Hi, the packaging-line builders we supply keep asking for something they can put at the end of their lines as a finished unit. I'd like us to make a palletizing station with a collaborative arm: one conveyor comes in at the end, with carton tops about 800 mm up, and there's a pallet on each long side. Count on 200 a year. They resell it, so build cost has to stay around 16,000 dollars.

Cartons are typically 400 x 300 x 250 mm and weigh up to 15 kg. The arm has to carry 20 kg at its tool face, gripper included, and that face must be ISO 9409-1-50-4-M6 because some customers bring their own tools. Pallets go up to 1,200 x 1,200 x 150 mm, stacked to 1,500 mm above the floor. Seven cartons a minute keeps up with most lines. Floor space is tight: no more than 850 mm between the two pallets and 1,500 mm of length. It gets moved in one piece by forklift and some halls have weak floors, so keep it under 450 kg. Drilling the floor is fine.

On site there's 230 V single phase on a 16 A fuse, and air at 6 bar. The halls are full of cardboard dust and machines get wiped down, so IP54 please. One operator runs it standing up, and has to be able to swap a full pallet while the arm keeps filling the other one. The line builder brings the area scanners. The arm falls under ISO 10218-1. If the power fails with the arm against somebody, one person must be able to push it away.

---

**Reaching the far corner**

The pallets set the arm. With a base 720 wide, the far edge of a 1,200 pallet lies 1,560 from the arm's axis. To keep the conveyor end free, the pallet runs from 800 behind that axis to 400 in front of it. The worst carton centre is then 600 back and 1,410 out, a radius of 1,532.

The wrist carries the tool 120 further out than the forearm, and the gripper's face hangs 375 below the last joint. That last joint therefore works between 775 above the floor (first layer) and about 1,925 (top layer, plus 50 to clear the layer below, with the far cartons placed first). A shoulder at 1,380 is close to the middle. The longest span from shoulder to wrist is at most √(1,412² + 605²) = 1,536, and links of 850 and 750 give 1,600. A lifting column would allow a shorter arm, but it adds a drive, a guide and a moving cable run. At this price a fixed column wins.

I also considered a four-axis arm, since cartons stay level. Customers will fit their own tools, so I keep six axes. A bought 20 kg arm would, I expect, take most of the 16,000 dollars, so we build the arm from bought gears, motors, brakes and encoders.

**Six joints from three sizes**

Stretched level, the payload loads the shoulder with 196 N x 1.72 m = 337 N m. The links bring the total to an estimated 655. A 115 x 50 frameless motor of 8.2 N m behind a 120:1 strain wave gear gives 8.2 x 120 x 0.7 = 689 N m, and I rate it at 688. Base and shoulder share this joint. The elbow holds an estimated 255 N m against 360 rated. At wrist 1, with the tool plumb, the payload makes 196 x 0.12 = 24 N m against 52. Speeds are 120, 150 and 180°/s, which keeps the motors at 2,400 to 3,000 rpm, within reach of a 48 V supply.

A cased size 50 gear is about 190 across, which leaves 4 mm a side in a 198 barrel. So the two large joints take the bare gear set and a separate 120 x 180 x 25 crossed roller bearing. A stop on the brakes tilts the base with an estimated 1,250 N m, or 2 x 1,250 / 0.1485 = 17 kN on a bearing of 100 kN static rating. Sixteen M8 screws on a 96 circle hold the output: 16 x 30 kN x 0.12 x 0.048 m = 2,760 N m, or 1,970 at the low end of tightening, against the brake's 12 x 120 = 1,440. Elbow and wrists use cased gears with their own bearings.

Housings and elbow are sand cast in A356. With 200 to 600 a year of each size, die-casting tools would weigh on the price, and sand cores form the T shape in one piece. Housing walls are 6 mm (4 in the wrists) and the elbow's 7, with stock left where seats are machined. The caps are simple drafted drums, 1,200 a year in three sizes, so those I do mould, in PC-ABS. Motor cases are turned from 6061 with all seats in one chucking, which puts stator, bearing and gear on one axis. The three big joints share one drive board, and so do the three wrists.

The links are 6061 tube, bonded into turned collars. At the upper arm's turned end (114.5 outside, 108 inside) the full brake torque gives 1,440 N m / 30.7 cm³ = 47 MPa, or 141 at the edge of a screw hole, and 6061-T6 yields at about 275. Strength is no issue there, so stiffness sets the diameter.

**Lifting a carton from above**

Side clamps need gaps between cartons, and separate suction cups need setting for each box. I take a foam pad on a 370 x 240 vacuum chamber, which a 400 x 300 carton covers completely. It has 38 cells of 30 mm, 26,900 mm² in all. Holding 15 kg at twice its weight takes 294 N, or 0.11 bar, and the ejector reaches 0.6. A 1 mm hole feeds each cell, so an uncovered cell leaks little. A slim stem, 212 long, keeps the wrist above neighbouring cartons.

**Standing on the floor**

The column is 160 x 160 x 10 steel tube on a welded base, with two fork tubes 600 apart. A brake stop at full stretch tilts the station with an estimated 1,500 N m. At the column's hand hole that is 1,500 / 148 cm³ = 10 MPa, of S235's 235. The station's weight on half the base width holds about 385 x 9.81 x 0.36 = 1,360 N m. Ballast would eat the mass limit, so four corner blocks take M12 floor anchors, and the station must not run without them.

Round the column stands a cabinet of 2 mm sheet, 320 wide, laser cut and folded. That needs no tooling at 200 a year. Its operator end slopes for screen, buttons and emergency stop. The air parts sit in and on a separate cabinet at the conveyor end.

**Power through the joints**

A 48 V supply feeds the arm, and the controller plans moves within 50 A: 2.4 kW, inside the 3 kW I allow from the mains. Loose fine-stranded leads run through a hollow tube in each joint except the last, tied at the board, with a slack coil before the next plug. In the three big joints the motor leads pass the heat plate in a nylon bush, since a lead chafed by the plate's edge could start a fire. Air goes outside in a 22 mm conduit, since an 8 and a 6 mm hose don't fit the wrists' 12 mm tubes.

The emergency stop opens two contactors, which remove both the 48 V and the brakes' supply. Each pallet's scanner goes separately to a safety card, so a person in one bay bars that bay and slows the arm, which goes on filling the other. A release button feeds the brakes from a battery, so the joints can be turned by hand in a power cut. The gripper can be 1.7 m away, out of reach of a hand on the button, so a timer keeps the brakes fed for 30 s after the button is let go. The way round a full pallet is about 6 m, or 6 s at 1 m/s, which leaves one person 24 s to push. The timer gets its supply through a mirror contact of each contactor and drops out as soon as either closes. Otherwise the next emergency stop could leave the brakes fed.

**Putting it together**

Each joint is built, wired and closed on the bench. On the station, a link is held a hand's length off its boss, plugged in (the forearm tube just slides over the elbow's leads) and pushed home. A ring of radial screws under a rubber band holds it, and one screw stands 6° off pitch so that it fits one way only. For service, three screws free a cap and expose the drive board, with the encoder behind it. In the large joints the hub is ground to suit its bearing, so a new bearing has to be measured again.

**Against the brief**

- 20 kg at the tool: not shown yet. With the tool plumb and the load near its axis, the shoulder needs an estimated 655 of 688 N m, so the arm must be weighed and tested, and given a longer shoulder motor if it is heavier. The gripper comes to about 4.9 kg by its drawn sizes, which beside a 15 kg carton leaves 0.1 for the conduit: its chamber must get lighter. With the load held further out the shoulder can be asked for about 730 N m, which is over rated and under the 1,100 peak, so the controller must limit the time spent there, and that limit isn't set. A 15 kg carton tipped level, its middle 500 from the wrist axis, makes 74 N m against 52, so cartons stay upright.
- Pallets and 1,500 stack: met for reach with the far cartons placed first, at most 1,536 of 1,600 at the worst corner. Clearance of elbow and conduit over full stacks is to be tested, and so is filling the back rows, since the arm must stop short of the operator right beside them.
- Conveyor: met for reach, √(990² + 205²) = 1,011 of 1,600 with a carton 1,110 out and its top at 800.
- Seven a minute: to be tested. Fast starts at full stretch come close to the shoulder's peak, so the controller lowers acceleration there.
- Space: met, 730 of 850 across the sensor plates and 1,350 of 1,500 over the bolt heads of the anchor blocks.
- Mass: about 385 kg by estimate; to be weighed.
- Forklift: met, through the two fork tubes, with openings of 188 x 84.
- Mains: met, (2.4 + 0.24) / 0.9 = 2.9 kW, or 13 A of 16. Air: met, the ejector is rated at 6 bar, and what valve and hose take from that matters little when 0.11 of its 0.6 bar is enough.
- Tool face: met for outside, recess, threads and the locating hole, which is reamed to 6 H7 and left free. The gripper's pin is pressed into its stem, since a pin in the arm would keep out customers' tools that have their own.
- IP54: the arm has lip seals and gaskets and is to be tested. So is the cabinet. Open seams round the column covers and a foot on the bare deck would keep out only fingers and drips, so silicone closes both, with the two notches at the foot's corners; it isn't in the model yet. Control cabinet, column and air cabinet are then one closed room, and the grommets between them can stay open. Where tubes and leads go outside, to the conduit and through the deck, rubber bushes grip them.
- Standing operation: met, stop and screen lie between 0.94 and 1.16 m, above the 0.6 of IEC 60204-1.
- Pallet change: provided for, to be tested. Pushing the arm free: provided for by the timer and to be tested sideways, but not upward. Lifting the stretched, loaded arm takes 655 / 1.72 = 380 N at the tool, too much to ask of one person, so the shoulder needs a balancing spring or another aid. ISO 10218-1: to be tested, with the timer and the watch on the joint angles.
- Build cost: not costed. The parts list must be priced at 200 a year.

Other trade-offs remain. The joints have no hard stops, so only software keeps the arm off its own column and cabinet. That could crush an operator at the screen, so the safety card watches the joint angles and stops the arm short of both, and of where the operator stands. Its limits depend on stopping distances that are still to be measured. The conduit allows half a turn each way. A whole turn of a joint twists its leads harder than stacking should, so it is for setting up only.

The missing price holds up the release, as do the stopping distances, the shoulder's load and the lift by hand.

design.py (build123d, millimetres) builds the pieces and their assembly, and ends with product, the parts list, where each made piece names the folder of its shop programs. Its other words: bodies: what moves as one, the first standing still; joins: how the copies of a body hold; joints: a tree, each at 0 in the pose drawn; after: joints that move first; holds_by: the pair that keeps a setting, or hand, or load; stops: copies that meet at the end of a range; couples: gears, screws, belts and cables; cables: drawn only; order: each copy with the way it comes from, and how far; show: about six seconds of the product at work; yearly: how many are made in a year; spec: the ratings, loads, sizes and flows of such a product; drives: what moves each axis; tools: tool points with their payload. Part 1 of 4:

FILE: design.py
"""Two-pallet palletizing station: a six-axis 20 kg collaborative arm with a foam vacuum gripper on a control cabinet."""

from functools import cache
from math import acos, atan2, cos, degrees, hypot, radians, sin, sqrt, tan
from typing import NamedTuple

from build123d import *


# ---------------------------------------------------------------- standards and fits
PITCH = {3: 0.5, 4: 0.7, 5: 0.8, 6: 1, 8: 1.25, 10: 1.5, 12: 1.75, 14: 2, 16: 1.5, 18: 1, 22: 1.5}
CLEAR = {3: 3.4, 4: 4.5, 5: 5.5, 6: 6.6, 8: 9, 10: 11, 12: 13.5, 14: 15.5}  # ISO 273 medium
CAP_HEAD = {3: 5.5, 4: 7, 5: 8.5, 6: 10, 8: 13, 10: 16, 12: 18, 14: 21}  # ISO 4762
COUNTERBORE = {3: 6, 4: 8, 5: 10, 6: 11, 10: 18, 12: 20}
KEY = {3: 2.5, 4: 3, 5: 4, 6: 5, 8: 6, 10: 8, 12: 10, 14: 12}
SUNK_HEAD = 2.24  # ISO 10642 head over thread diameter
SINK_UNDER = 0.3  # a countersunk head lies so far under a round face
SLIP, SPIGOT, BOND, TIGHT = 0.04, 0.12, 0.06, 0.02  # on the diameter: turned pilot, spigot in a milled bore, bonded seat, press fit
BAND_STRETCH = 0.021  # a sealing band is so much under its seat
LEAD = 0.5  # lead-in chamfer
EDGE_BREAK = 0.4  # on cut edges that a hand meets
SEAL_SQUEEZE, LIP_PRESS, SEAL_PRESS = 0.2, 0.4, 0.1  # share of a static O-ring's cord; on the diameter: a lip on its track, a seal in its seat
CLINCH_HOLE = 6.4  # for an M5 clinch nut
RUN_GAP = 1  # between a housing's face and what turns in front of it
ODD_SCREW = 6  # one screw of each radial ring stands so many degrees off its pitch, so that a link fits one way only


# ---------------------------------------------------------------- the three joint sizes
class Shell(NamedTuple):
    """A T-shaped housing: z runs from its open face to the cap, the side boss points along +x."""
    d: float
    wall: float
    length: float  # with the cap
    mouth: float
    ledge: float  # thickness of the ring that carries the reducer
    boss_z: float
    blend: float
    seam_z: float  # the cap's seam on the axis
    cap_wall: float
    cap_round: float
    cap_screw: int
    lug_inset: float
    groove: float  # width of the cap's grooves
    stock: float  # machining stock of the casting


class Boss(NamedTuple):
    """A socket with a ring of radial screws under a rubber band."""
    d: float
    reach: float  # from the housing's axis
    bore: float
    band: float
    band_t: float
    screw: int
    screw_l: float
    count: int


class Reducer(NamedTuple):
    """Hollow high-torque strain wave gear; its screws are class 12.9. Sizes 40 (cup) and 20 (hat) are units with a case and a crossed roller bearing of their own.
    Size 50 is a bare cup set: d is its circular spline, while body and output are the shield and the hub that the joint gives it."""
    size: int
    ratio: int
    d: float
    flange_t: float
    pcd: float
    count: int
    screw: int
    screw_l: float
    body: float
    depth: float
    out_z: float
    out_d: float
    out_pcd: float
    out_screw: int
    out_count: int
    in_d: float
    in_l: float
    in_pcd: float
    in_screw: int
    bore: float


class Motor(NamedTuple):
    d: float
    stack: float
    overhang: float
    gap_d: float
    bore: float
    rim: float
    lead: float  # diameter of one phase lead


class Brake(NamedTuple):
    d: float
    t: float
    pcd: float
    screw: int


class Seal(NamedTuple):
    """A slim rotary lip seal; the one in the joint's mouth runs on the hard anodised output flange."""
    bore: float
    d: float
    width: float


class Plug(NamedTuple):
    """A keyed socket that hangs over an edge by its ear, with the angled plug of the next link in it."""
    length: float
    width: float
    sunk: float  # under the ear's seat
    proud: float  # over it
    grip_d: float  # the plug's cord grip
    grip_l: float


class Sink(NamedTuple):
    """The board's way to the motor case for its heat: a soft pad on a plate."""
    plate_t: float
    screws: int
    screw_l: float
    pad_t: float
    pad_set: float


class Core(NamedTuple):
    """The hollow middle of a joint and the electronics behind it."""
    journal: float
    bearing_d: float
    rear_wall: float
    shaft_bore: float
    flats: int  # on the shaft, which drive the brake's hub
    tube: float
    tube_bore: float
    tube_bearing_d: float
    ring_d: float
    skirt_d: float  # the motor case round the stator and the brake
    board_d: float
    board_pcd: float
    terminal: float  # hole under a screw terminal
    power: float  # diameter of a 48 V core that lies still
    flex: float  # of one that twists; two share each pole
    bus: float
    lead_at: float  # angles at which the phase leads rise past the board, and land on it
    motor_at: float
    plug: Plug
    sink: Sink

    bundle = property(lambda k: k.bus + 2 * k.flex)
    guide_d = property(lambda k: k.tube_bore + 4)
    plate_pcd = property(lambda k: k.skirt_d - SKIRT_WALL - 1)


class Size(NamedTuple):
    shell: Shell
    boss: Boss
    gear: Reducer
    motor: Motor
    brake: Brake
    core: Core
    seal: Seal
    front: float  # the face of the joint's mouth
    face_z: float  # the reducer's output face
    lip: float  # the output flange in front of the housing
    web: float
    case_wall: float

    seat_z = property(lambda s: s.face_z + s.gear.out_z)
    ledge_z = property(lambda s: s.seat_z + s.case_wall)
    body_end = property(lambda s: s.seat_z + s.gear.depth)
    input_end = property(lambda s: s.body_end + s.gear.in_l)
    stack_z = property(lambda s: s.input_end + 1)
    stack_end = property(lambda s: s.stack_z + s.motor.stack)
    wall_z = property(lambda s: s.stack_end + s.motor.overhang + 1)
    bearing_z = property(lambda s: s.wall_z + 1)
    hub_z = property(lambda s: s.bearing_z + BEARING_W + 1)
    brake_z = property(lambda s: s.wall_z + s.core.rear_wall)
    brake_end = property(lambda s: s.brake_z + s.brake.t)
    board_z = property(lambda s: s.brake_end + READER_H)
    board_top = property(lambda s: s.board_z + BOARD_T)
    skirt_end = property(lambda s: s.board_z - s.core.sink.pad_set - s.core.sink.plate_t)
    case_d = property(lambda s: s.gear.body + 2 * s.case_wall)
    lead_r = property(lambda s: (s.brake.d + s.motor.lead) / 2 + 1.25)
    exit_z = property(lambda s: s.face_z - s.web - (ELBOW_NOSE if s is MEDIUM else 0))  # where the leads leave the output flange
    pad_x = property(lambda s: s.shell.d / 2 - s.shell.wall + s.shell.stock + 3)  # the ledge's flat side in the boss
    offset = property(lambda s: s.boss.reach + s.lip + s.shell.boss_z)  # from axis to boss axis of the next joint


BIG_CORE = Core(30, 42, 6, 26, 4, 25, 20, 32, 52, 123, 104, 66, 4.3, 5.4, 3.4, 3.6, 141, 179, Plug(30, 22, 25, 11, 13, 10), Sink(4, 6, 10, 1, 0.8))
SMALL_CORE = Core(20, 32, 5, 16, 1, 15, 12, 21, 36, 75, 74, 46, 3.2, 2.9, 2, 3, 158, 190, Plug(20, 14, 11, 4, 9, 5), Sink(3, 3, 8, 2, 1.7))
LARGE = Size(Shell(198, 6, 216, 170, 16, 76, 5, 158, 3, 10, 4, 7.5, 5, 2.5), Boss(150, 121, 136, 17, 2, 6, 16, 12),
             Reducer(50, 120, 170, 25, 150, 16, 8, 45, 122, 2, 79, 120, 96, 8, 16, 50, 7, 41, 4, 32),
             Motor(115, 50, 6.5, 87, 72, 2.8, 4), Brake(92, 18, 80, 4), BIG_CORE, Seal(150, 158, 4), -7, 6, 11, 14, 4)
MEDIUM = Size(Shell(178, 6, 162, 164, 14, 69, 6, 130, 3, 8, 4, 7.5, 5, 2.5), Boss(136, 112, 122, 16, 2, 5, 16, 12),
              Reducer(40, 120, 160, 14, 148, 12, 6, 30, 127, 27, 32, 104, 72, 6, 12, 64, 7, 55, 4, 32),
              Motor(115, 25, 6.5, 87, 72, 2.8, 3.4), Brake(92, 14, 80, 4), BIG_CORE, Seal(158, 166, 4), 0, 5, 1, 6, 4)
SMALL = Size(Shell(98, 4, 132, 91, 9, 47, 4, 103, 2.5, 6, 3, 6, 2.5, 1.5), Boss(88, 69, 79, 13, 1.5, 4, 12, 8),
             Reducer(20, 100, 90, 8, 82, 12, 3, 16, 70, 25.5, 19, 62, 46, 5, 8, 34, 6, 28, 3, 21),
             Motor(70, 10, 5, 51, 40, 2, 1.5), Brake(54, 14, 46, 3), SMALL_CORE, Seal(86, 92, 3), 0, 4, 4, 10, 2.5)

# base and shoulder: the size 50 cup set, and the bearings, hub and shield that it is built in with
SPLINE_T, CUP_D, CUP_L, CUP_WALL, CUP_BOSS, GENERATOR_T = 22, 127, 55, 1, (80, 40, 8), 18
CUP_PCD, CUP_SCREWS, CUP_SCREW, CUP_WASHER_T = 60, 8, (14, 30), 3
ROLLER_BEARING, ROLLER_PITCH, ROLLER_D, HUB_SHOULDER = (120, 180, 25), 148.5, 9.5, (133, 4)
NIP = 0.05  # each seat of the crossed roller bearing is so much shorter than its ring, which is thus clamped
RETAINER_RELIEF = 0.1  # the retainer's rim stands so far back from the land that presses the outer ring
RETAINER_PCD, RETAINER_SCREWS, RETAINER_SCREW, BORING_STOCK = 188, 24, (4, 16), 0.5
FRONT_BEARING, FRONT_SHOULDERS, SHAFT_SEAL = (LARGE.gear.in_d, 65, 7), (54, 60), Seal(BIG_CORE.tube, LARGE.gear.bore, 4)
SPLINE_Z = LARGE.seat_z - LARGE.gear.flange_t
SHIELD_Z = SPLINE_Z + SPLINE_T
CUP_Z, NOSE_Z, FRONT_BEARING_Z = SHIELD_Z - 1 - CUP_L, SHIELD_Z - 3, SHIELD_Z + 1.5

SEAM_SLANT = 10  # the cap's seam rises toward the boss
GASKET_T, GASKET_SET, LAND = 2, 1.4, {3: 6, 4: 7.5}  # closed-cell EPDM; lands round the screws stop the cap at the set thickness
GROOVES, CAP_DRAFT = 6, 0.7
LUG_ANGLES, LUG_H, LUG_W = (60, 180, 300), 16, {3: 8.5, 4: 12}
INPUT_SCREWS = 6
DOWEL_IN, DOWEL_ROOM = 8, 1  # a joint's dowel in the output, and the room under its tip where it slides in
BEARING_W, BEARING_FLOAT, AIR_GAP, PILOT = 7, 0.5, 0.6, 2
TRACK_LEAD = (1.2, 1.8)  # on the diameter and along it: the cone that opens a seal's lip
FLAT_DEEP = 0.7
SHAFT_STEP = 0.5  # journal, brake seat and encoder seat each step down by this
RING_GAP, RING_T, READER_T, READER_H, READER_FOOT, SET_SCREW = 0.5, 4.5, 4.5, 15.5, (5, 1), (3, 5)  # encoder stack above the brake
READER_Z = 2 * RING_GAP + RING_T
OUTPUT_RING_Z = READER_Z + READER_T + RING_GAP
TUBE_SEAT, TUBE_SLIP, LIGHT_PRESS = 8, 0.01, 0.01  # the cable tube in its flange and in its bearing, and that thin bearing in the reader
TUBE_BEARING_W, TUBE_SHOULDER, TUBE_END_GAP = 4, 1.6, 1  # that bearing's width, its shoulders on the diameter, and the tube's end under the board
BOARD_T, BOARD_SCREW, BOARD_HOLE, PHASE_PITCH, MOTOR_PLUG = 1.6, 3, 3.2, 12, (3.96, 16.5)  # JST VH: pitch, mated height
SKIRT_WALL, LEAD_SLOT, PLATE_SCREW_AT, TERMINAL_ROOM, PIN_POCKET = 7, (8, 18), 2, 14, (11, 1.5)  # the board's way to the housing for its heat
GUIDE_FLAT, GUIDE_RIM, SADDLE_T, TIE, TIE_HEAD, TIE_Z = 1.5, 0.8, 2.5, (2.5, 1), (3.6, 5, 4.7), 3.2  # the leads' anchor on the board
PLUG_EAR, PLUG_SCREWS, EXIT_CHAMFER = (18, 9, 2.5), (10, 5), 1.5  # the socket's ear, and its screws: apart and back from the socket
BRAKE_LEAD_ANGLE, ENCODER_LEAD_ANGLE, PHASE_SPREAD = 292, 26, 8  # where leads rise past the board
LEAD_BUSH = (7.8, 5, 10, 1)  # in the big heat plate's slot: widths of body, bore and rim, and the rim's thickness
# sockets on a drive board: radius over the board's, and angle
SOCKETS = {"plus": (0.76, 99), "minus": (0.76, 72), "fused": (0.76, 118), "bus in": (0.8, 268), "bus out": (0.8, 238), "brake": (0.84, 328), "encoder": (0.82, 2)}


# ---------------------------------------------------------------- the arm
class Collar(NamedTuple):
    """A black end fitting between a boss and a tube."""
    boss: Boss
    tube: float
    flange_d: float
    flange_l: float
    taper_l: float
    d: float
    length: float

    seat = property(lambda c: c.tube - TUBE_TURNED)


SHOULDER_Z, UPPER_ARM, FOREARM = 1380, 850, 750
YAW, RISE, FALL, TOOL_YAW = 7, 45, 61.5, 2
UPPER_D, UPPER_WALL, FORE_D, FORE_WALL, TUBE_TURNED = 116, 4, 90, 3.5, 1.5  # the ends are turned down so far, which takes out the stock's tolerance
SHOULDER_COLLAR = Collar(LARGE.boss, UPPER_D, 150, 18, 22, 126, 72)
ELBOW_COLLAR = Collar(MEDIUM.boss, UPPER_D, 136, 24, 12, 126, 78)
FORE_COLLAR = Collar(MEDIUM.boss, FORE_D, 136, 6, 24, 100, 50)
WRIST_COLLAR = Collar(SMALL.boss, FORE_D, 98, 6, 0, 98, 40)
TUBE_STOP, TUBE_PLAY, TUBE_SCREW, TUBE_SCREWS, TUBE_SCREW_IN = 8, 0.2, 3, 4, 11  # epoxy carries the load, the screws clock the collar
ELBOW_FACE_D, ELBOW_D, ELBOW_BACK, ELBOW_WEB, ELBOW_PILOT, ELBOW_NOSE = 172, 146, 117, 12, 50, 6
HATCH_D, HATCH_PCD, LID_ROOM, LID_SEAT = 84, 96, 118, 3.5
CLAMP_RING, LARGE_CLAMP_RING, BOLT_COVER_T = (83, 61, 3), (111, 81, 3), 1
FOOT_D, FOOT_BORE, FOOT_PILOT, FOOT_PCD, FOOT_SCREWS, DOWEL = 186, 128, 136, 158, 8, 6
TOOL_D, TOOL_PCD, TOOL_RECESS, TOOL_L, TOOL_SKIRT, TOOL_TAPER = 63, 50, 31.5, 49, 20, 14  # ISO 9409-1-50-4-M6
TOOL_HOLE = 6.01  # its locating hole, 6 H7, which stays free for the tool's pin
STEM_D, STEM_L, STEM_FLANGE, STEM_PILOT, STEM_HUB = 35, 212, 12, 4, (39, 20)
GRIP_L, GRIP_W, GRIP_H, GRIP_R = 370, 240, 34, 12
GRIP_WALL, GRIP_TOP, GRIP_PLATE, GRIP_POCKET_R, GRIP_PAD = 14, 3, 4, 12, 68
SPINE_W, SPINE_T, GRIP_GROOVE, GRIP_LAND, GRIP_SCREW_IN = 72, 12, 4, 1, 6
FOAM_T, FOAM_INSET = 25, 14
SUCTION_PITCH, SUCTION_GRID, SUCTION_D, CELL_D = 40, (8, 5), 1, 30
EJECTOR_X, EJECTOR, SWITCH_AT, OUTLET_X = 78, (64, 46, 26), (120, 20), 162
OUTLET, OUTLET_AXIS, OUTLET_SCREWS = (20, 52, 4), 17, 42  # the conduit's end: its foot, the height of its bore, its screws
VACUUM_PORT, PORT_SEAL, PORT_GROOVE, FITTING_L = 14, (18, 2), 3, 8
CONDUIT_D, CONDUIT_OFF, CLAMP_W, CLAMP_T = 22, 42, 20, 1
UPPER_CLAMPS, FORE_CLAMPS = (210, 636), (175, 628)  # from the joint before

# ---------------------------------------------------------------- base, column and cabinet
BASE_X0, BASE_W, DECK_Z = -860, 720, 150
BASE_X1, DECK_T, DECK_R, SIDE_T, END_T = 400, 12, 1, 8, 12
FORK_X, FORK_W, FORK_H, FORK_WALL, BEAM_X = (-380, 220), 200, 100, 4, -70
BLOCK, BLOCK_Y, BLOCK_BOLTS, ANCHOR_D = (35, 90, 60), 310, (56, 28), 14
SENSOR_X, SENSOR_Z, DECK_HOLE = -200, 114, (-200, 40)  # the sensors look at the edge of a pallet's deck
SENSOR_PLATE, SENSOR_SCREWS, SENSOR_HOLE = (72, 40, 5), 54, 32  # sensor, nut and plug come out through the hole
COLUMN, COLUMN_WALL, COLUMN_PLATE, COLUMN_FOOT, COLUMN_HOLE, PORT_Z, PORT_D = 160, 10, 20, (216, 300), 90, 560, 25
HAND_HOLE, HAND_Z = (100, 160, 20), 330  # behind the far column cover, where the arm is plugged in
PLATE, PLATE_T, PLATE_R, PLATE_BOLTS = 220, 35, 4, 188
HEAD_SEAT, PLATE_DOWELS = (222, 1), 200  # the arm plate's seat is milled across the column's head after welding
SHEET, BEND_R, SEAM_GAP = 2, 2, 1
CAB_X0, SEAM_1, SEAM_2, CAB_X1, CAB_W, CAB_TOP, KNEE_Z, SLOPE_X = -848, -110, 118, 315, 320, 1170, 900, -560
SKIRT, SKIRT_SCREW_IN, SKIRT_NOTCH = 23, 9, 22
LOUVRE, LOUVRE_T, LOUVRE_HOLE, LOUVRE_SCREWS, LOUVRE_SLATS = 150, 9, 122, 136, 14
LOUVRE_CATCH, CATCH_INSET = (16, 14, 11), 2  # opens the grille for a new filter mat
FAN_AT, EXHAUST_Z = (-312, 1050), 345
SCREEN, SCREEN_T, SCREEN_UP, SCREEN_HOLE, SCREEN_SCREWS = (280, 240), 6, 255, (250, 210), (266, 226)
BUTTON_UP, BUTTON_Y, STOP_Y, PANEL_HOLE = 55, (-115, -70, -25, 20), 85, 22.5
LAMP_X, LAMP_Y, MAIN_SWITCH_Z, AIR_INLET = -400, 85, 655, (-100, 600)
INLET_AT, SIGNAL_X, SIGNAL_HOLE = (-240, 184), (-320, -360, -400), 16.2  # mains, conveyor and an area scanner for each pallet, on the far side
DOORWAY, DOOR_AT, DOOR_RIB, RIB_L = (610, 640), (-485, 540), 20, 490
DOOR_LAP, DOOR_SEAL, DOOR_SEAL_SET, HINGE_Z, HINGE, LOCK_AT = 16, (8, 6.4, 0.8), 5.4, (320, 540, 760), (34, 60, 7), (-762, 540)
LOCK_L, LOCK_FLATS, TONGUE_T = 18, 20, 4
SWITCH_PLATE, SWITCH_SCREWS, SWITCH_FLANGE = (64, 64, 7), 48, 3
DECK_EARTH, SHELL_EARTH, DOOR_EARTH = (-700, 80), (-775, 400), (-260, 825)
BACKPLATE, BACKPLATE_AT, BACKPLATE_T, POST_H = (560, 600), (-480, 545), 5, 20
RAIL_L, RAIL_AT = 480, (0, 125)
BOX_X, BOX, BOX_FOOT = 194, (112, 160, 68), 18
CONDUIT_Y, CONDUIT_Z, GLAND_X, CLIP_X = -104, 1222, 170, -68
REGULATOR_AT, VALVE_AT, GROMMET_HOLE, GROMMET = (60, 760), (0, 980), 30, (24, 37, 2.2)

HALF = CAB_W / 2
HEAD_Z = CAB_TOP - SHEET
PLATE_Z = HEAD_Z - HEAD_SEAT[1]
COVER_X, COVER_L = (SEAM_1 + SEAM_2) / 2, SEAM_2 - SEAM_1 - 2 * SEAM_GAP
AIR_X, AIR_L = (SEAM_2 + SEAM_GAP + CAB_X1) / 2, CAB_X1 - SEAM_2 - SEAM_GAP
SLOPE = degrees(atan2(CAB_TOP - KNEE_Z, SLOPE_X - CAB_X0))
BASE_X, BASE_L, WALL_H = (BASE_X0 + BASE_X1) / 2, BASE_X1 - BASE_X0, DECK_Z - DECK_T
FOOT_H = SHOULDER_Z - LARGE.shell.boss_z - PLATE_Z - PLATE_T
UP = (Align.CENTER, Align.CENTER, Align.MIN)
DOWN = (Align.CENTER, Align.CENTER, Align.MAX)
CUT = Mode.SUBTRACT
FLIP = Rot(180, 0, 0)


# ---------------------------------------------------------------- features
class Holes(NamedTuple):
    """Like holes. Each place lies in the hole's mouth, with its z out of the metal."""
    at: list
    d: float
    depth: float
    thread: float = 0  # tapped length; d is then the thread's
    counter: tuple = ()  # diameter and depth of a counterbore
    sink: float = 0  # diameter of a 90 degree countersink
    reamed: bool = False
    through: bool = True


def tapped(at, d, length, through=False):
    return Holes(at, d, length if through else length + 3 * PITCH[d], length, through=through)


def circle_of(pcd, count, z=0, start=0, down=False):
    return [Rot(0, 0, start + 360 * k / count) * Pos(pcd / 2, 0, z) * (FLIP if down else Pos()) for k in range(count)]


def radial(d, count, z, odd=0):
    return [Rot(0, 0, 360 * (k + 0.5) / count + odd * (k == 0)) * Pos(d / 2, 0, z) * Rot(0, 90, 0) for k in range(count)]


def pair(place, spacing):
    return [place * Pos(side * spacing / 2, 0, 0) for side in (-1, 1)]


def corners(width, height, z=0):
    return [Pos(i * width / 2, j * height / 2, z) for i in (-1, 1) for j in (-1, 1)]


def frame(origin, x, z):
    return Plane(origin, x_dir=x, z_dir=z).location


def hole_profile(h):
    if h.thread and not h.through:
        return [(0, 0), (h.d, 0), (h.d, -h.thread), (h.d - PITCH[h.d], -h.thread), (h.d - PITCH[h.d], -h.depth), (0, -h.depth)]
    mouth = [(h.counter[0], 0), (h.counter[0], -h.counter[1]), (h.d, -h.counter[1])] if h.counter else [(h.sink + 1, 0.5), (h.d, (h.d - h.sink) / 2)] if h.sink else [(h.d, 0)]
    return [(0, mouth[0][1]), *mouth, (h.d, -h.depth), (0, -h.depth)]


def drill(*patterns):
    """Cuts patterns of holes into the part that is being built."""
    for h in patterns:
        tool = turned(hole_profile(h))
        with Locations(*h.at):
            add(tool, mode=CUT)


def plate_rim(plate, *sides):
    """The outline of a plate's underside (0) or top (-1)."""
    return [edge for side in sides for edge in plate.faces().sort_by(Axis.Z)[side].outer_wire().edges()]


def half_section(profile):
    """The sketch of a turned piece from (diameter, z) or (diameter, z, chamfer) corners."""
    with BuildSketch(Plane.XZ) as sketch:
        Polygon(*[(d / 2, z) for d, z in chamfered(profile)], align=None)
    return sketch.sketch


def chamfered(profile):
    points = []
    for before, here, after in zip(profile[-1:] + profile[:-1], profile, profile[1:] + profile[:1]):
        for other in (before, after) if len(here) > 2 else ():
            share = here[2] / hypot((other[0] - here[0]) / 2, other[1] - here[1])
            points.append((here[0] + share * (other[0] - here[0]), here[1] + share * (other[1] - here[1])))
        points += [here] if len(here) == 2 else []
    return points


def turned(profile, *patterns):
    with BuildPart() as piece:
        revolve(half_section(profile), Axis.Z)
        drill(*patterns)
    return piece.part


def ring(outer, inner, z0, z1, *patterns):
    return turned([(inner, z0), (outer, z0), (outer, z1), (inner, z1)], *patterns)


def sunk(at, screw, wall):
    return Holes(at, CLEAR[screw], wall + 1, sink=SUNK_HEAD * screw + 2 * SINK_UNDER)


def socket_holes(b, place):
    """The screw ring of a boss whose end face is z = 0 of the place."""
    return sunk([place * p for p in radial(b.d - 2 * b.band_t, b.count, -b.band / 2, ODD_SCREW)], b.screw, (b.d - b.bore) / 2 - b.band_t)


def spigot_wall(b):
    return 2 * b.screw


def spigot_holes(b, z):
    return tapped(radial(b.bore - SPIGOT, b.count, z - b.band / 2, ODD_SCREW), b.screw, spigot_wall(b) + 1, through=True)


def spigot_profile(b, z):
    """From the bore of a spigot round its end and up to its shoulder at z."""
    return [(b.bore - 2 * spigot_wall(b), z - b.band - 1, LEAD), (b.bore - SPIGOT, z - b.band - 1, 2 * LEAD), (b.bore - SPIGOT, z)]


def socket_depth(b):
    return b.band + 2


def cut_socket(b, place):
    with Locations(place):
        Cylinder(b.bore / 2, socket_depth(b), align=DOWN, mode=CUT)
        Cone(b.bore / 2, b.bore / 2 + LEAD, LEAD, align=DOWN, mode=CUT)
        add(ring(b.d + 4, b.d - 2 * b.band_t, -b.band, 0), mode=CUT)
    drill(socket_holes(b, place))


def o_ring(inner, cord):
    with BuildPart() as piece:
        Torus((inner + cord) / 2, cord / 2)
    return piece.part


# ---------------------------------------------------------------- cast housings and their caps
def boss_end(s):
    return Pos(s.boss.reach, 0, s.shell.boss_z) * Rot(0, 90, 0)


def seam(s, lift=0):
    return Plane(Pos(0, 0, s.shell.seam_z) * Rot(0, -SEAM_SLANT, 0)).offset(lift)


def seam_height(s, x, lift=0):
    return s.shell.seam_z + x * tan(radians(SEAM_SLANT)) + lift / cos(radians(SEAM_SLANT))


def lug_centres(s):
    r = s.shell.d / 2 - s.shell.lug_inset
    return [(r * cos(radians(a)), r * sin(radians(a))) for a in LUG_ANGLES]


def lug_sketch(s):
    """The three screw lugs, which run out to the wall along the casting's draw."""
    with BuildSketch() as sketch:
        for x, y in lug_centres(s):
            with Locations(Pos(x, y) * Rot(0, 0, 90 if abs(y) > 1 else 0) * Pos(s.shell.lug_inset * (1 if y > 1 else -1), 0)):
                SlotCenterToCenter(2 * s.shell.lug_inset, LUG_W[s.shell.cap_screw])
    return sketch.sketch


def rim_sketch(s, wall):
    """The room inside a rim of that wall."""
    with BuildSketch() as sketch:
        Circle(s.shell.d / 2 - wall)
        add(lug_sketch(s), mode=CUT)
    return sketch.sketch


@cache
def housing_skin(s):
    """Barrel and boss, blended, and longer than the housing at each end."""
    c = s.shell
    with BuildPart() as skin:
        with Locations((0, 0, -20)):
            Cylinder(c.d / 2, c.length + 40, rotation=(0, 0, 180), align=UP)
        with Locations(boss_end(s) * Pos(0, 0, 10)):
            Cylinder(s.boss.d / 2, s.boss.reach, align=DOWN)
        fillet([e for e in skin.edges() if e.geom_type not in (GeomType.LINE, GeomType.CIRCLE)], c.blend)
    return skin.part


@cache
def housing_room(s, past=10):
    """What the sand core leaves hollow; it runs past the three ends. The large barrel stays closed toward its boss from bearing to ledge."""
    c, b = s.shell, s.boss
    front, back, end = s.ledge_z - c.stock, s.ledge_z + c.ledge, c.seam_z + c.d / 10 + past
    bore, mouth, inside = s.case_d - 2 * c.stock, c.mouth - 2 * c.stock, c.d - 2 * c.wall
    with BuildPart() as lugs:
        Cylinder(c.d / 2, c.length + past, align=UP)
        extrude(rim_sketch(s, c.wall - 1), c.length + past, mode=CUT)
        split(bisect_by=seam(s, -LUG_H))
    with BuildSketch(Plane.XZ) as barrel:
        Polygon(*[(d / 2, z) for d, z in [(0, -past), (mouth, -past), (mouth, front), (bore, front), (bore, back), (inside, back), (inside, end), (0, end)]], align=None)
        fillet([v for v in barrel.vertices() if v.X > bore / 2 + 1 and 0 < v.Y < end - 1], c.wall / 2)
    with BuildPart() as room:
        with Locations(boss_end(s) * Pos(0, 0, past)):
            Cylinder(b.bore / 2 - c.stock, b.reach + past, align=DOWN)
        with Locations((0, 0, back)):
            Box(2 * s.pad_x, c.d, back if s is LARGE else back - front, align=DOWN, mode=CUT)
        if s is LARGE:
            fillet(room.edges().filter_by(GeomType.CIRCLE).filter_by_position(Axis.X, s.pad_x - 1, s.pad_x + 1), c.wall / 2)
        revolve(barrel.sketch, Axis.Z)
        add(lugs.part & ring(inside + 1, 0, 0, c.length + past), mode=CUT)
    return room.part


def gear_screws(s, z, down=True):
    return circle_of(s.gear.pcd, s.gear.count, z, 180 / s.gear.count, down)


def ledge_holes(s):
    return tapped(gear_screws(s, s.ledge_z), s.gear.screw, s.shell.ledge, through=True)


def plug_place(s):
    """The joint's socket hangs behind the ledge and looks out of the boss, where a hand reaches it before the next link goes in"""
    return frame((s.pad_x, 0, s.ledge_z + s.shell.ledge + 0.5), (0, 1, 0), (1, 0, 0))


def plug_screws(place, z=0):
    return pair(place * Pos(0, -PLUG_SCREWS[1], z), PLUG_SCREWS[0])


def plug_holes(place):
    return tapped(plug_screws(place), 3, 6.5)


def retainer_screws(z):
    return circle_of(RETAINER_PCD, RETAINER_SCREWS, z, 180 / RETAINER_SCREWS, down=True)


def mouth_seat(s):
    """Diameter and depth of the seat in the housing's face: for the crossed roller bearing, or where the reducer has its own, for the seal."""
    return (ROLLER_BEARING[1] + SLIP / 2, ROLLER_BEARING[2] - NIP) if s is LARGE else (s.seal.d, s.seal.width)


def housing_holes(s):
    retainer = tapped(retainer_screws(0), RETAINER_SCREW[0], RETAINER_SCREW[1] - 1.5)
    return [ledge_holes(s), lug_holes(s), *[plug_holes(plug_place(s))] * (s is not MEDIUM), *[retainer] * (s is LARGE)]


def lug_holes(s):
    return tapped([Pos(x, y, seam_height(s, x) + 1) for x, y in lug_centres(s)], s.shell.cap_screw, 2.5 * s.shell.cap_screw + 1)


def rough_mouth(s):
    """The large housing's seats for crossed roller bearing, circular spline and shield are fine bored in one chucking; behind them the mouth stays as milled."""
    return s.shell.mouth - BORING_STOCK * (s is LARGE)


def housing_bore(s):
    """The seat with its lead-in, the mouth, the ledge's face and the motor case's seat."""
    c, (seat, deep) = s.shell, mouth_seat(s)
    run_out = [(c.mouth, s.seat_z + 1), (rough_mouth(s), s.seat_z + 1)] * (s is LARGE)
    return [(seat + 2 * LEAD, 0), (seat, LEAD), (seat, deep), (c.mouth, deep), *run_out, (rough_mouth(s), s.ledge_z), (s.case_d, s.ledge_z), (s.case_d, s.ledge_z + c.ledge)]


def housing(s):
    with BuildPart() as piece:
        add(housing_skin(s))
        add(housing_room(s), mode=CUT)
        split(bisect_by=Plane.XY)
        split(bisect_by=seam(s), keep=Keep.BOTTOM)
        split(bisect_by=Plane.YZ.offset(s.boss.reach), keep=Keep.BOTTOM)
        revolve(half_section([(0, 0), *housing_bore(s), (0, s.ledge_z + s.shell.ledge)]), Axis.Z, mode=CUT)
        cut_socket(s.boss, boss_end(s))
        drill(*housing_holes(s))
    return piece.part


def cap_screw_seats(s):
    return [Pos(x, y, seam_height(s, x) + 2.5 * s.shell.cap_screw) for x, y in lug_centres(s)]


def cap_body(s, wall):
    """The drafted drum with its round edge, that wall under the cap's skin."""
    c, low = s.shell, s.shell.seam_z - s.shell.d / 8
    radius = lambda z: c.d / 2 - wall - (z - c.seam_z) * tan(radians(CAP_DRAFT))
    with BuildPart() as drum:
        with Locations((0, 0, low)):
            Cone(radius(low), radius(c.length - wall), c.length - wall - low, align=UP)
        fillet(drum.edges().sort_by(Axis.Z)[-1], c.cap_round - wall)
    return drum.part


def cap_room(s):
    c = s.shell
    with BuildPart() as room:
        add(cap_body(s, c.cap_wall))
        with BuildSketch(Plane.XY.offset(c.length)):  # screw bosses, joined to the wall
            with Locations(*[Rot(0, 0, a) * Pos(c.d / 2, 0) for a in LUG_ANGLES]):
                SlotCenterToCenter(2 * c.lug_inset, LUG_W[c.cap_screw] + 1)
        extrude(amount=c.seam_z - c.d / 8 - c.length, taper=CAP_DRAFT, mode=CUT)
    return room.part


def cap_lands(s):
    c = s.shell
    r, height = LAND[c.cap_screw] / 2, 2.5 * c.cap_screw + 2
    with BuildPart() as lands:
        with Locations(*cap_screw_seats(s)):
            Cone(r, r + height * tan(radians(CAP_DRAFT)), height, align=DOWN)
        split(bisect_by=seam(s))
    return lands.part


def cap(s):
    c = s.shell
    with BuildPart() as piece:
        add(cap_body(s, 0))
        add(cap_room(s), mode=CUT)
        split(bisect_by=seam(s, GASKET_SET))
        add(cap_lands(s))
        with BuildSketch(Plane.XY.offset(c.length)):
            with Locations(*[(2.2 * c.groove * k, 0) for k in range(GROOVES)]):
                Rectangle(c.groove, c.d)
            Circle(c.d / 2 - c.cap_round - 1, mode=Mode.INTERSECT)
        extrude(amount=-c.cap_wall / 3, mode=CUT)
        well = COUNTERBORE[c.cap_screw] / 2
        with Locations(*cap_screw_seats(s)):
            Cone(well, well + c.length * tan(radians(CAP_DRAFT)), c.length, align=UP, mode=CUT)
            Cylinder(CLEAR[c.cap_screw] / 2, LUG_H, align=DOWN, mode=CUT)
    return piece.part


def gasket(s):
    """Lies flat on z = 0; the slanted rim makes it a little oval."""
    c = s.shell
    with BuildPart() as rim:
        Cylinder(c.d / 2 - 0.3, c.length, align=UP)
        extrude(rim_sketch(s, c.wall), c.length, mode=CUT)
    with BuildPart() as piece:
        extrude(seam(s).to_local_coords(section(rim.part, seam(s), mode=Mode.PRIVATE)), GASKET_T, dir=(0, 0, 1))
        with Locations(*[(x / cos(radians(SEAM_SLANT)), y) for x, y in lug_centres(s)]):
            Cylinder(LAND[c.cap_screw] / 2 + 2.6, GASKET_T, align=UP)
            Cylinder(LAND[c.cap_screw] / 2 + 0.4, GASKET_T, align=UP, mode=CUT)
    return piece.part


def elbow_outline(wall, front):
    """Half section of the elbow's bell, from z = front to the top of its ball."""
    r, centre, face = ELBOW_D / 2 - wall, MEDIUM.shell.boss_z, ELBOW_FACE_D / 2 - wall
    with BuildSketch(Plane.XZ) as sketch:
        with BuildLine():
            Polyline((0, centre + r), (0, front), (-face, front))
            Spline((-face, front), (-r, centre), tangents=((0, 1), (0, 1)))
            RadiusArc((-r, centre), (0, centre + r), r)
        make_face()
    return sketch.sketch


@cache
def elbow_skin():
    with BuildPart() as skin:
        revolve(elbow_outline(0, -10), Axis.Z)
        with Locations(boss_end(MEDIUM) * Pos(0, 0, 10)):
            Cylinder(MEDIUM.boss.d / 2, MEDIUM.boss.reach + 10, align=DOWN)
    return skin.part


@cache
def elbow_room(past=10):
    c, b = MEDIUM.shell, MEDIUM.boss
    with BuildPart() as room:
        revolve(elbow_outline(c.wall + 1, -10), Axis.Z)
        split(bisect_by=Plane.XY.offset(ELBOW_WEB + 2))
        split(bisect_by=Plane.XY.offset(ELBOW_BACK - 14), keep=Keep.BOTTOM)
        with Locations(boss_end(MEDIUM) * Pos(0, 0, past)):
            Cylinder(b.bore / 2 - c.stock, b.reach + past, align=DOWN)
        with Locations((0, 0, -past)):
            Box(ELBOW_FACE_D, ELBOW_FACE_D, ELBOW_WEB + 2 + past, align=UP, mode=CUT)
        with Locations((0, 0, ELBOW_BACK - 14)):
            Box(LID_ROOM + 8, ELBOW_FACE_D, ELBOW_BACK, align=UP, mode=CUT)
        revolve(half_section([(0, -past), (ELBOW_PILOT - 2 * c.stock, -past), (ELBOW_PILOT - 2 * c.stock, c.boss_z),
                              (HATCH_D - 2 * c.stock, c.boss_z), (HATCH_D - 2 * c.stock, ELBOW_BACK + past), (0, ELBOW_BACK + past)]), Axis.Z)
    return room.part


def elbow_bolt_holes(top=ELBOW_WEB):
    g = MEDIUM.gear
    return Holes(circle_of(g.out_pcd, g.out_count, top), CLEAR[g.out_screw], top)


def elbow_dowel_hole():
    g = MEDIUM.gear
    return Holes(circle_of(g.out_pcd, 1, 0, -180 / g.out_count, down=True), DOWEL + SLIP, ELBOW_WEB, reamed=True)


def hatch_holes():
    return tapped(circle_of(HATCH_PCD, 3, ELBOW_BACK, 60), 4, 9)


def make_elbow():
    with BuildPart() as piece:
        add(elbow_skin())
        add(elbow_room(), mode=CUT)
        split(bisect_by=Plane.XY)
        split(bisect_by=Plane.YZ.offset(MEDIUM.boss.reach), keep=Keep.BOTTOM)
        with Locations((0, 0, ELBOW_BACK)):  # the hatch through which the elbow's bolts are driven
            Cylinder(LID_ROOM / 2, ELBOW_D, align=UP, mode=CUT)
            Cylinder(HATCH_D / 2, ELBOW_BACK - ELBOW_WEB, align=DOWN, mode=CUT)
        Cylinder(ELBOW_PILOT / 2, ELBOW_WEB + 2, align=UP, mode=CUT)
        cut_socket(MEDIUM.boss, boss_end(MEDIUM))
        drill(elbow_bolt_holes(), elbow_dowel_hole(), hatch_holes())
    return piece.part


def make_clamp_ring():
    """Spreads the full preload of the elbow's bolts over the casting."""
    outer, inner, t = CLAMP_RING
    return ring(outer, inner, 0, t, elbow_bolt_holes(t))


def make_large_clamp_ring():
    """Takes the 30 kN under each head in foot and shoulder flange, and passes them to the aluminium at 150 MPa.
    At friction 0.12 the sixteen bolts hold 2760 N m, or 1970 at the low end of tightening, against the brake's 1440."""
    (outer, inner, t), g = LARGE_CLAMP_RING, LARGE.gear
    return ring(outer, inner, 0, t, Holes(circle_of(g.out_pcd, g.out_count, t), CLEAR[g.out_screw], t))


def make_bolt_cover():
    """Keeps the coiled leads off the shoulder's bolt heads, which turn past them. It centres in the clamp ring and stands on the flange, z = 0, in a bead of silicone."""
    (outer, inner, t), wall = LARGE_CLAMP_RING, BOLT_COVER_T
    skirt, heads = inner - 0.5, -t - LARGE.gear.out_screw - 0.2
    with BuildPart() as piece:
        revolve(half_section([(skirt - 2 * wall, 0), (skirt, 0), (skirt, heads), (outer, heads), (outer, heads - wall), (skirt - 2 * wall, heads - wall)]), Axis.Z)
        fillet(piece.edges().group_by(Axis.Z)[0].sort_by(SortBy.RADIUS)[0], wall)
    return piece.part


LID_D = HATCH_PCD + 11


def make_elbow_lid():
    """It lies on a flat gasket and lifts off when its screws are out; three lands set the squeeze."""
    rise = MEDIUM.shell.boss_z + ELBOW_D / 2 - ELBOW_BACK
    with BuildPart() as piece:
        with Locations((0, 0, rise - ELBOW_D / 2)):
            Sphere(ELBOW_D / 2)
            Sphere(ELBOW_D / 2 - 4, mode=CUT)
        split(bisect_by=Plane.XY.offset(LID_SEAT))
        revolve(half_section([(HATCH_D - 7, -3), (HATCH_D - 1, -3, 1), (HATCH_D - 1, GASKET_SET), (LID_D, GASKET_SET), (LID_D - 4, LID_SEAT), (HATCH_D - 7, 12)]), Axis.Z)
        with Locations(*circle_of(HATCH_PCD, 3, LID_SEAT, 60)):
            Cylinder(LAND[4] / 2, LID_SEAT, align=DOWN)
            Cylinder(4.5, rise, align=UP, mode=CUT)
            Cylinder(CLEAR[4] / 2, LID_SEAT, align=DOWN, mode=CUT)
    return piece.part


def make_lid_gasket():
    with BuildPart() as piece:
        with BuildSketch():
            Circle(LID_D / 2)
            Circle(HATCH_D / 2, mode=CUT)
            with PolarLocations(HATCH_PCD / 2, 3, 60):
                Circle(LAND[4] / 2 + 0.2, mode=CUT)
        extrude(amount=GASKET_T)
    return piece.part


# ---------------------------------------------------------------- turned pieces of a joint, all in the housing's coordinates
def case_profile(s):
    """Behind the stator a wall carries the bearing and the brake, and a skirt round the brake carries the heat plate."""
    g, m, k = s.gear, s.motor, s.core
    step, room = s.body_end + 1, k.skirt_d - 2 * SKIRT_WALL
    neck = max(step + s.case_wall, s.ledge_z + s.shell.ledge)
    waist = [(s.case_d - SPIGOT, neck), (k.skirt_d, neck + (s.case_d - k.skirt_d) / 2)] if k.skirt_d < s.case_d else []
    pilot = [(m.d + BOND, step, LEAD), (g.body + SLIP, step)] if m.d < g.body else []
    stator, seat, rim = m.d + (BOND if pilot else SLIP), k.bearing_d + SLIP / 2, min(g.d, s.shell.mouth - 1)
    return [(g.body + SLIP, s.seat_z, LEAD), (rim, s.seat_z), (rim, s.ledge_z), (s.case_d - SPIGOT, s.ledge_z), *waist,
            (k.skirt_d - SPIGOT * (not waist), s.skirt_end, LEAD), (room, s.skirt_end), (room, s.brake_z), (seat, s.brake_z),
            (seat, s.wall_z, LEAD), (m.d - 2 * m.rim + 1, s.wall_z), (m.d - 2 * m.rim + 1, s.stack_end), (stator, s.stack_end), *pilot]


def lead_angles(k):
    return [k.lead_at + PHASE_SPREAD * i for i in (-1, 0, 1)]


def case_holes(s):
    g, k = s.gear, s.core
    return [Holes(gear_screws(s, s.seat_z), CLEAR[g.screw], s.case_wall),
            tapped(circle_of(k.plate_pcd, k.sink.screws, s.skirt_end, PLATE_SCREW_AT), 3, 7),
            tapped(circle_of(s.brake.pcd, 4, s.brake_z), s.brake.screw, k.rear_wall, through=True),
            Holes([Rot(0, 0, a) * Pos(s.lead_r, 0, s.brake_z) for a in lead_angles(k)], s.motor.lead + 1, k.rear_wall)]


def motor_case(s):
    """Two slots let out the leads of brake and encoder; a key reaches the motor ring's set screw through the second."""
    with BuildPart() as piece:
        add(turned(case_profile(s), *case_holes(s)))
        with Locations(*[Rot(0, 0, a) * Pos(s.core.skirt_d / 2, 0, s.skirt_end) for a in (BRAKE_LEAD_ANGLE, ENCODER_LEAD_ANGLE)]):
            Box(3 * SKIRT_WALL, *LEAD_SLOT, align=DOWN, mode=CUT)
    return piece.part


def shaft_end(s):
    return s.brake_end + RING_GAP + RING_T


def journal_d(s):
    return s.core.journal + TIGHT / 2  # ground, k5


def input_face(s):
    """Where the shaft is screwed to the gear."""
    return NOSE_Z if s is LARGE else s.input_end


def shaft_nose(s, to_grind):
    """From the bore to the rotor's collar: a recess for the unit's input, or a ground journal that carries the front bearing and centres the wave generator."""
    g, collar = s.gear, s.input_end - 3
    if s is not LARGE:
        return [(g.in_d + SLIP, s.input_end), (g.in_d + SLIP, collar, LEAD)]
    journal, shoulder, back = g.in_d + TIGHT / 2 + to_grind, FRONT_SHOULDERS[0], FRONT_BEARING_Z + FRONT_BEARING[2]
    return [(journal, NOSE_Z, LEAD), (journal, back), (shoulder, back), (shoulder, collar)]


def shaft_profile(s, to_grind=0):
    g, k, seat, journal = s.gear, s.core, s.motor.bore - BOND, journal_d(s) + to_grind
    hub, top = k.journal - SHAFT_STEP - SLIP, k.journal - 2 * SHAFT_STEP - SLIP
    shoulder = min(k.journal + 3.6, g.in_pcd - COUNTERBORE[g.in_screw] - 0.4)
    return [*shaft_nose(s, to_grind), (seat + 3, s.input_end - 3), (seat + 3, s.stack_z), (seat, s.stack_z), (seat, s.stack_end, LEAD), (shoulder, s.stack_end),
            (shoulder, s.bearing_z), (journal, s.bearing_z), (journal, s.hub_z), (hub, s.hub_z), (hub, s.brake_end + RING_GAP),
            (top, s.brake_end + RING_GAP), (top, shaft_end(s), 0.3), (k.shaft_bore, shaft_end(s)), (k.shaft_bore, input_face(s))]


def shaft_flat(s):
    """From the axis to the flats that drive the brake's hub; the one on +x also takes the motor ring's set screw."""
    return (s.core.journal - SHAFT_STEP) / 2 - FLAT_DEEP


def rotor_shaft(s):
    with BuildPart() as piece:
        add(turned(shaft_profile(s), *shaft_holes(s)))
        with Locations((0, 0, s.hub_z)), PolarLocations(shaft_flat(s), s.core.flats):
            Box(2 * FLAT_DEEP, s.core.journal, s.shell.length, align=(Align.MIN, Align.CENTER, Align.MIN), mode=CUT)
    return piece.part


def input_screw_l(s):
    return max(n for n in (12, 16, 20, 25, 30, 40) if n - 1.5 * s.gear.in_screw <= s.stack_end - input_face(s) - s.gear.in_screw + 1)


def shaft_holes(s):
    g, depth = s.gear, s.stack_end - input_face(s)
    return [Holes(circle_of(g.in_pcd, INPUT_SCREWS, s.stack_end), CLEAR[g.in_screw], depth, counter=(COUNTERBORE[g.in_screw], depth - input_screw_l(s) + 1.5 * g.in_screw))]


def flange_back(s):
    """The side of an output flange that lies in the housing: the seal's track, the pilot and the seat of the cable tube.
    The pilot goes over a unit's output, or into the crossed roller bearing, whose inner ring it clamps against the hub."""
    track, out, k = s.seal.bore, s.gear.out_d, s.core
    if s is LARGE:
        pilot = [(HUB_SHOULDER[0], -RUN_GAP), (HUB_SHOULDER[0], 0), (out - SLIP, 0), (out - SLIP, s.face_z, LEAD)]
    else:
        pilot = [(out + SLIP, s.face_z + PILOT, LEAD), (out + SLIP, s.face_z)]
    top = pilot[0][1]
    return [(track, top - TRACK_LEAD[1]), (track - TRACK_LEAD[0], top), *pilot, (k.tube + BOND, s.face_z, LEAD), (k.tube + BOND, tube_start(s)), (k.tube_bore, tube_start(s))]

def tube_start(s):
    return s.face_z - TUBE_SEAT


def lip_profile(s):
    return [(s.shell.d, -s.lip, (s.lip + s.front) * 5 / 8), (s.shell.d, s.front - RUN_GAP, EDGE_BREAK / 2), (s.seal.bore, s.front - RUN_GAP)]


def flange_profile(s):
    b = s.boss
    return [(s.core.tube_bore, s.exit_z, EXIT_CHAMFER), (b.bore - 2 * spigot_wall(b), s.exit_z), *spigot_profile(b, -s.lip), *lip_profile(s), *flange_back(s)]


def output_holes(s):
    """In the wrists the heads are sunk, so that a smooth face turns past the coiled leads."""
    g = s.gear
    return Holes(circle_of(g.out_pcd, g.out_count, s.face_z - s.web, down=True), CLEAR[g.out_screw], s.web, counter=(COUNTERBORE[g.out_screw], g.out_screw + 0.2) if s is SMALL else ())


def output_dowel(s):
    """Between two bolts, in the reducer's output face."""
    return circle_of(s.gear.out_pcd, 1, s.face_z, 180 / s.gear.out_count)[0]


def flange_holes(s):
    """The dowel is pressed into the bare flange, to a depth stop, and slides into a cased reducer, whose bearing thus takes no pressing force.
    In base and shoulder it is pressed into the bare hub."""
    return [output_holes(s), Holes([output_dowel(s)], DOWEL + SLIP if s is LARGE else DOWEL - TIGHT, s.web, reamed=True)]


def elbow_flange_profile(s=MEDIUM):
    return [(s.core.tube_bore, s.exit_z, EXIT_CHAMFER), (ELBOW_PILOT - SLIP, s.exit_z, 2 * LEAD), (ELBOW_PILOT - SLIP, -s.lip), (s.seal.bore, -s.lip), *flange_back(s)]


def foot_profile(s=LARGE):
    top = s.front - RUN_GAP
    return [(s.core.tube_bore, s.exit_z, EXIT_CHAMFER), (FOOT_BORE, s.exit_z), (FOOT_BORE, -FOOT_H - 4), (FOOT_PILOT - SPIGOT, -FOOT_H - 4, 2 * LEAD),
            (FOOT_PILOT - SPIGOT, -FOOT_H), (FOOT_D, -FOOT_H, LEAD), (FOOT_D, top, LEAD), (s.seal.bore, top), *flange_back(s)]


def foot_holes():
    return [*flange_holes(LARGE), tapped(circle_of(FOOT_PCD, FOOT_SCREWS, -FOOT_H, 22.5, down=True), 10, 20),
            Holes(circle_of(FOOT_PCD, 1, -FOOT_H, down=True), DOWEL + SLIP, 12, reamed=True, through=False)]


def hub_profile(to_grind=0):
    (bore, _, width), (shoulder, t), s = ROLLER_BEARING, HUB_SHOULDER, LARGE
    seat, face, pilot = bore - SLIP / 2 + to_grind, s.face_z - to_grind, CUP_BOSS[0] + SLIP / 2
    return [(s.gear.bore, face), (seat, face, LEAD + 1.5 * to_grind), (seat, width - NIP), (shoulder, width - NIP), (shoulder, width + t, LEAD), (pilot, width + t, LEAD), (pilot, CUP_Z), (s.gear.bore, CUP_Z)]


def cup_holes(z, depth):
    return Holes(circle_of(CUP_PCD, CUP_SCREWS, z), CLEAR[CUP_SCREW[0]], depth)


def hub_holes(s=LARGE):
    return [tapped(output_threads(s).at, s.gear.out_screw, 15), Holes([output_dowel(s) * FLIP], DOWEL - TIGHT, DOWEL_IN, reamed=True, through=False),
            tapped(cup_holes(CUP_Z, 0).at, CUP_SCREW[0], CUP_Z - s.face_z, through=True)]


def make_output_hub():
    """Stands in the crossed roller bearing, with the flexspline on one side and the output flange on the other.
    Its face is ground to suit the measured inner ring and flange, to the nip within 0.01; the three then stay together as a set.
    The bearing takes the arm's whole tilting moment: the 1250 N m of a stop on the brakes load it with 17 kN, of the 33 that it may bear with shocks."""
    return turned(hub_profile(), *hub_holes())


def make_cup_washer():
    """Keeps the bolts' heads off the flexspline's thin floor."""
    return ring(CUP_BOSS[0], CUP_BOSS[1] - 2, 0, CUP_WASHER_T, cup_holes(CUP_WASHER_T, CUP_WASHER_T))


def retainer_profile(s=LARGE):
    seal, back, land = s.seal, s.front + s.seal.width, ROLLER_BEARING[1] - 1
    return [(seal.d, s.front, LEAD), (s.shell.d, s.front, LEAD), (s.shell.d, -RETAINER_RELIEF, LEAD), (land, -RETAINER_RELIEF), (land, 0), (seal.d - 4, 0), (seal.d - 4, back), (seal.d, back)]


def retainer_holes(s=LARGE):
    d = RETAINER_SCREW[0]
    return Holes(retainer_screws(s.front), CLEAR[d], -s.front, counter=(COUNTERBORE[d], d + 0.2))


def make_bearing_retainer():
    """Clamps the crossed roller bearing's outer ring and holds the seal; from outside it is the narrow ring at the housing's mouth.
    Its land meets even the narrowest ring first, and the screws then spring its rim down onto the housing."""
    return turned(retainer_profile(), retainer_holes())


def shield_profile(s=LARGE):
    (_, d, width), bore, rim = FRONT_BEARING, FRONT_SHOULDERS[1], s.gear.d - SLIP
    seat, back = d + SLIP / 2, FRONT_BEARING_Z + width
    return [(bore, SHIELD_Z), (rim, SHIELD_Z, LEAD), (rim, s.seat_z), (s.gear.body, s.seat_z), (s.gear.body, s.body_end, LEAD), (d + 8, s.body_end), (d + 8, back),
            (seat, back, LEAD), (seat, FRONT_BEARING_Z), (bore, FRONT_BEARING_Z)]


def shield_holes(s=LARGE):
    return Holes(gear_screws(s, SHIELD_Z), CLEAR[s.gear.screw], s.seat_z - SHIELD_Z)


def make_front_shield():
    """Keeps the gear's grease from the motor, centres the motor case, and holds the bearing that locates shaft and wave generator both ways."""
    return turned(shield_profile(), shield_holes())


def tube_length(s):
    return s.board_z - TUBE_END_GAP - tube_start(s)


def cable_tube(s):
    """Ground to g6. It is bonded into its flange in a jig that holds it square, and its far end slides into a bearing in the encoder's reader."""
    return ring(s.core.tube - TUBE_SLIP, s.core.tube_bore, 0, tube_length(s))


def socket_at(k, name):
    share, angle = {**SOCKETS, "motor": (0.8, k.motor_at)}[name]
    return Vector(share * k.board_d / 2 * cos(radians(angle)), share * k.board_d / 2 * sin(radians(angle)))


def phase_points(k):
    """The big board has a screw terminal for each phase, the small one a plug."""
    return [socket_at(k, "motor") + Vector(0, (PHASE_PITCH if k is BIG_CORE else MOTOR_PLUG[0]) * i) for i in (1, 0, -1)]


def supply_terminals(k):
    return [socket_at(k, name) for name in ("plus", "minus", "fused")[:3 if k is BIG_CORE else 2]]


def board_notches(k):
    """Centre and diameter of the notches for the motor's leads and for the brake's and encoder's."""
    wide = 0.2 * k.board_d
    return [(Vector(k.board_d / 2, 0).rotate(Axis.Z, k.lead_at), wide + 6), (Vector(k.board_d / 2, 0).rotate(Axis.Z, BRAKE_LEAD_ANGLE), wide / 2),
            (Vector(k.board_d / 2, 0).rotate(Axis.Z, ENCODER_LEAD_ANGLE), wide / 2)]


def guide_hole(k, play=0):
    """A round hole with one flat, in which the cable guide can't turn."""
    with BuildSketch() as sketch:
        Circle(k.guide_d / 2 - play)
        with Locations((k.guide_d / 2 - GUIDE_FLAT - play, 0)):
            Rectangle(k.guide_d, k.guide_d, align=(Align.MIN, Align.CENTER), mode=CUT)
    return sketch.sketch


def board(k):
    with BuildPart() as piece:
        with BuildSketch():
            Circle(k.board_d / 2)
            add(guide_hole(k), mode=CUT)
            for centre, d in board_notches(k):
                with Locations(centre):
                    Circle(d / 2, mode=CUT)
            with PolarLocations(k.board_pcd / 2, 4, 45):
                Circle(BOARD_HOLE / 2, mode=CUT)
            with Locations(*supply_terminals(k), *phase_points(k) * (k is BIG_CORE)):
                Circle(k.terminal / 2, mode=CUT)
        extrude(amount=BOARD_T)
    return piece.part


def under_board(k, d):
    """A disc that clears the output ring, the reader's posts and the leads of brake and encoder."""
    with BuildSketch() as sketch:
        Circle(d / 2)
        Circle(k.ring_d / 2 - 2, mode=CUT)
        with PolarLocations(k.board_pcd / 2, 4, 45):
            Circle(CLEAR[6] / 2, mode=CUT)
        for centre, wide in board_notches(k)[1:]:
            SlotCenterPoint(centre * 1.2, centre, wide, mode=CUT)
    return sketch.sketch


def pin_room(k):
    """What the terminals' pins and the motor's leads take from that disc."""
    (notch, wide), end, big = board_notches(k)[0], phase_points(k)[-1], k is BIG_CORE
    last, first = SOCKETS["fused" if big else "plus"][1], SOCKETS["minus"][1]
    with BuildSketch() as sketch:
        with BuildLine(mode=Mode.PRIVATE):
            row = CenterArc((0, 0), socket_at(k, "plus").length, first, last - first)
        SlotArc(row, TERMINAL_ROOM)
        SlotCenterPoint((end.X, (end.Y + notch.Y) / 2), end, PIN_POCKET[0] if big else TERMINAL_ROOM / 2)
        SlotCenterPoint(notch * 1.2, notch, wide)
    return sketch.sketch


def heat_plate_holes(k):
    return [sunk(circle_of(k.plate_pcd, k.sink.screws, k.sink.plate_t, PLATE_SCREW_AT), 3, k.sink.plate_t)]


def pin_pockets(k):
    return Holes([Pos(p.X, p.Y, k.sink.plate_t) for p in supply_terminals(k) + phase_points(k)], *PIN_POCKET, through=False)


def heat_plate_blank(k):
    """The big plate is unbroken from the transistors to its rim: only a short slot, lined with a bush, lets the motor's sleeved leads through."""
    with BuildPart() as piece:
        with BuildSketch():
            add(under_board(k, k.skirt_d + 0.6))
            if k is BIG_CORE:
                with BuildLine(mode=Mode.PRIVATE):
                    leads = CenterArc((0, 0), LARGE.lead_r, k.lead_at - PHASE_SPREAD, 2 * PHASE_SPREAD)
                SlotArc(leads, 2 * LARGE.motor.lead, mode=CUT)
            else:
                add(pin_room(k), mode=CUT)
        extrude(amount=k.sink.plate_t)
    return piece.part


def heat_plate(k):
    """Takes the board's heat to the motor case, on whose skirt it lies in heat paste. The big one has blind pockets for the terminals' pins."""
    with BuildPart() as piece:
        add(heat_plate_blank(k))
        drill(*heat_plate_holes(k), *[pin_pockets(k)] * (k is BIG_CORE))
    return piece.part


def lead_slot(width):
    """A slot of that width along the leads of a big motor."""
    with BuildSketch() as sketch:
        with BuildLine(mode=Mode.PRIVATE):
            leads = CenterArc((0, 0), LARGE.lead_r, BIG_CORE.lead_at - PHASE_SPREAD, 2 * PHASE_SPREAD)
        SlotArc(leads, width)
    return sketch.sketch


def make_lead_bush():
    """Keeps the motor's leads off the edges of the big heat plate; z = 0 is the plate's top."""
    body, bore, rim, t = LEAD_BUSH
    with BuildPart() as piece:
        extrude(lead_slot(body), BIG_CORE.sink.plate_t + t, dir=(0, 0, -1))
        extrude(lead_slot(rim), t, dir=(0, 0, 1))
        extrude(lead_slot(bore), 2 * BIG_CORE.sink.plate_t, both=True, mode=CUT)
    return piece.part


def gap_pad(k):
    with BuildPart() as piece:
        with BuildSketch():
            add(under_board(k, k.board_d - 12))
            add(pin_room(k), mode=CUT)
        extrude(amount=k.sink.pad_t)
    return piece.part


def cable_guide(k):
    """Keyed into the board's hole. A tie lashes the leads, wrapped in tape, to its saddle, so that neither twist nor pull reaches the terminals; z = 0 is the board's top."""
    r, lip_z = (k.bundle + SADDLE_T) / 2, TIE_Z + TIE[0] / 2 + 0.1
    with BuildPart() as piece:
        with Locations((SADDLE_T / 2, 0)):
            Cylinder(r, lip_z, align=UP)
            with Locations((0, 0, lip_z)):
                Cylinder(r + TIE[1], GUIDE_RIM, align=UP)
        split(bisect_by=Plane.YZ)
        Cylinder(k.guide_d / 2 + 1, GUIDE_RIM, align=UP)
        extrude(guide_hole(k, 0.1), -BOARD_T)
        with Locations((0, 0, -BOARD_T)):
            Cylinder(k.bundle / 2 + 0.1, 4 * TIE_Z, align=UP, mode=CUT)
            Cone(k.bundle / 2 + 1.1, k.bundle / 2 + 0.1, 1, align=UP, mode=CUT)
    return piece.part


# ---------------------------------------------------------------- bought parts of a joint
def reducer_housing(s):
    g, top = s.gear, s.face_z + PILOT + 1
    return turned([(g.out_d + 0.4, top), (g.body, top, 1), (g.body, s.seat_z - g.flange_t), (g.d, s.seat_z - g.flange_t, LEAD), (g.d, s.seat_z), (g.body, s.seat_z),
                   (g.body, s.body_end, 1), (g.in_d + 0.4, s.body_end), (g.in_d + 0.4, s.seat_z - 3.8), (g.out_d + 0.4, s.seat_z - 3.8)],
                  Holes(gear_screws(s, s.seat_z, down=False), CLEAR[g.screw], g.flange_t))


def output_threads(s):
    return Holes(circle_of(s.gear.out_pcd, s.gear.out_count, s.face_z, down=True), s.gear.out_screw, 2 * s.gear.out_screw + 1)


def reducer_output(s):
    g = s.gear
    return turned([(g.bore, s.face_z), (g.out_d, s.face_z, LEAD), (g.out_d, s.seat_z - 4), (g.bore, s.seat_z - 4)], output_threads(s),
                  Holes([output_dowel(s) * FLIP], DOWEL + SLIP, DOWEL_IN + DOWEL_ROOM))


def input_threads(s):
    return Holes(circle_of(s.gear.in_pcd, INPUT_SCREWS, input_face(s)), s.gear.in_screw, 2 * s.gear.in_screw)


def reducer_input(s):
    g = s.gear
    return turned([(g.bore, s.seat_z - 3.8), (g.in_d, s.seat_z - 3.8), (g.in_d, s.input_end, LEAD), (g.bore, s.input_end)], input_threads(s))


def make_circular_spline(s=LARGE):  # the teeth of spline and cup are drawn as smooth faces
    d = s.gear.d - SLIP / 2
    return turned([(CUP_D + 0.4, SPLINE_Z, LEAD), (d, SPLINE_Z, LEAD), (d, SHIELD_Z, LEAD), (CUP_D + 0.4, SHIELD_Z)], Holes(gear_screws(s, SPLINE_Z), CLEAR[s.gear.screw], SPLINE_T))
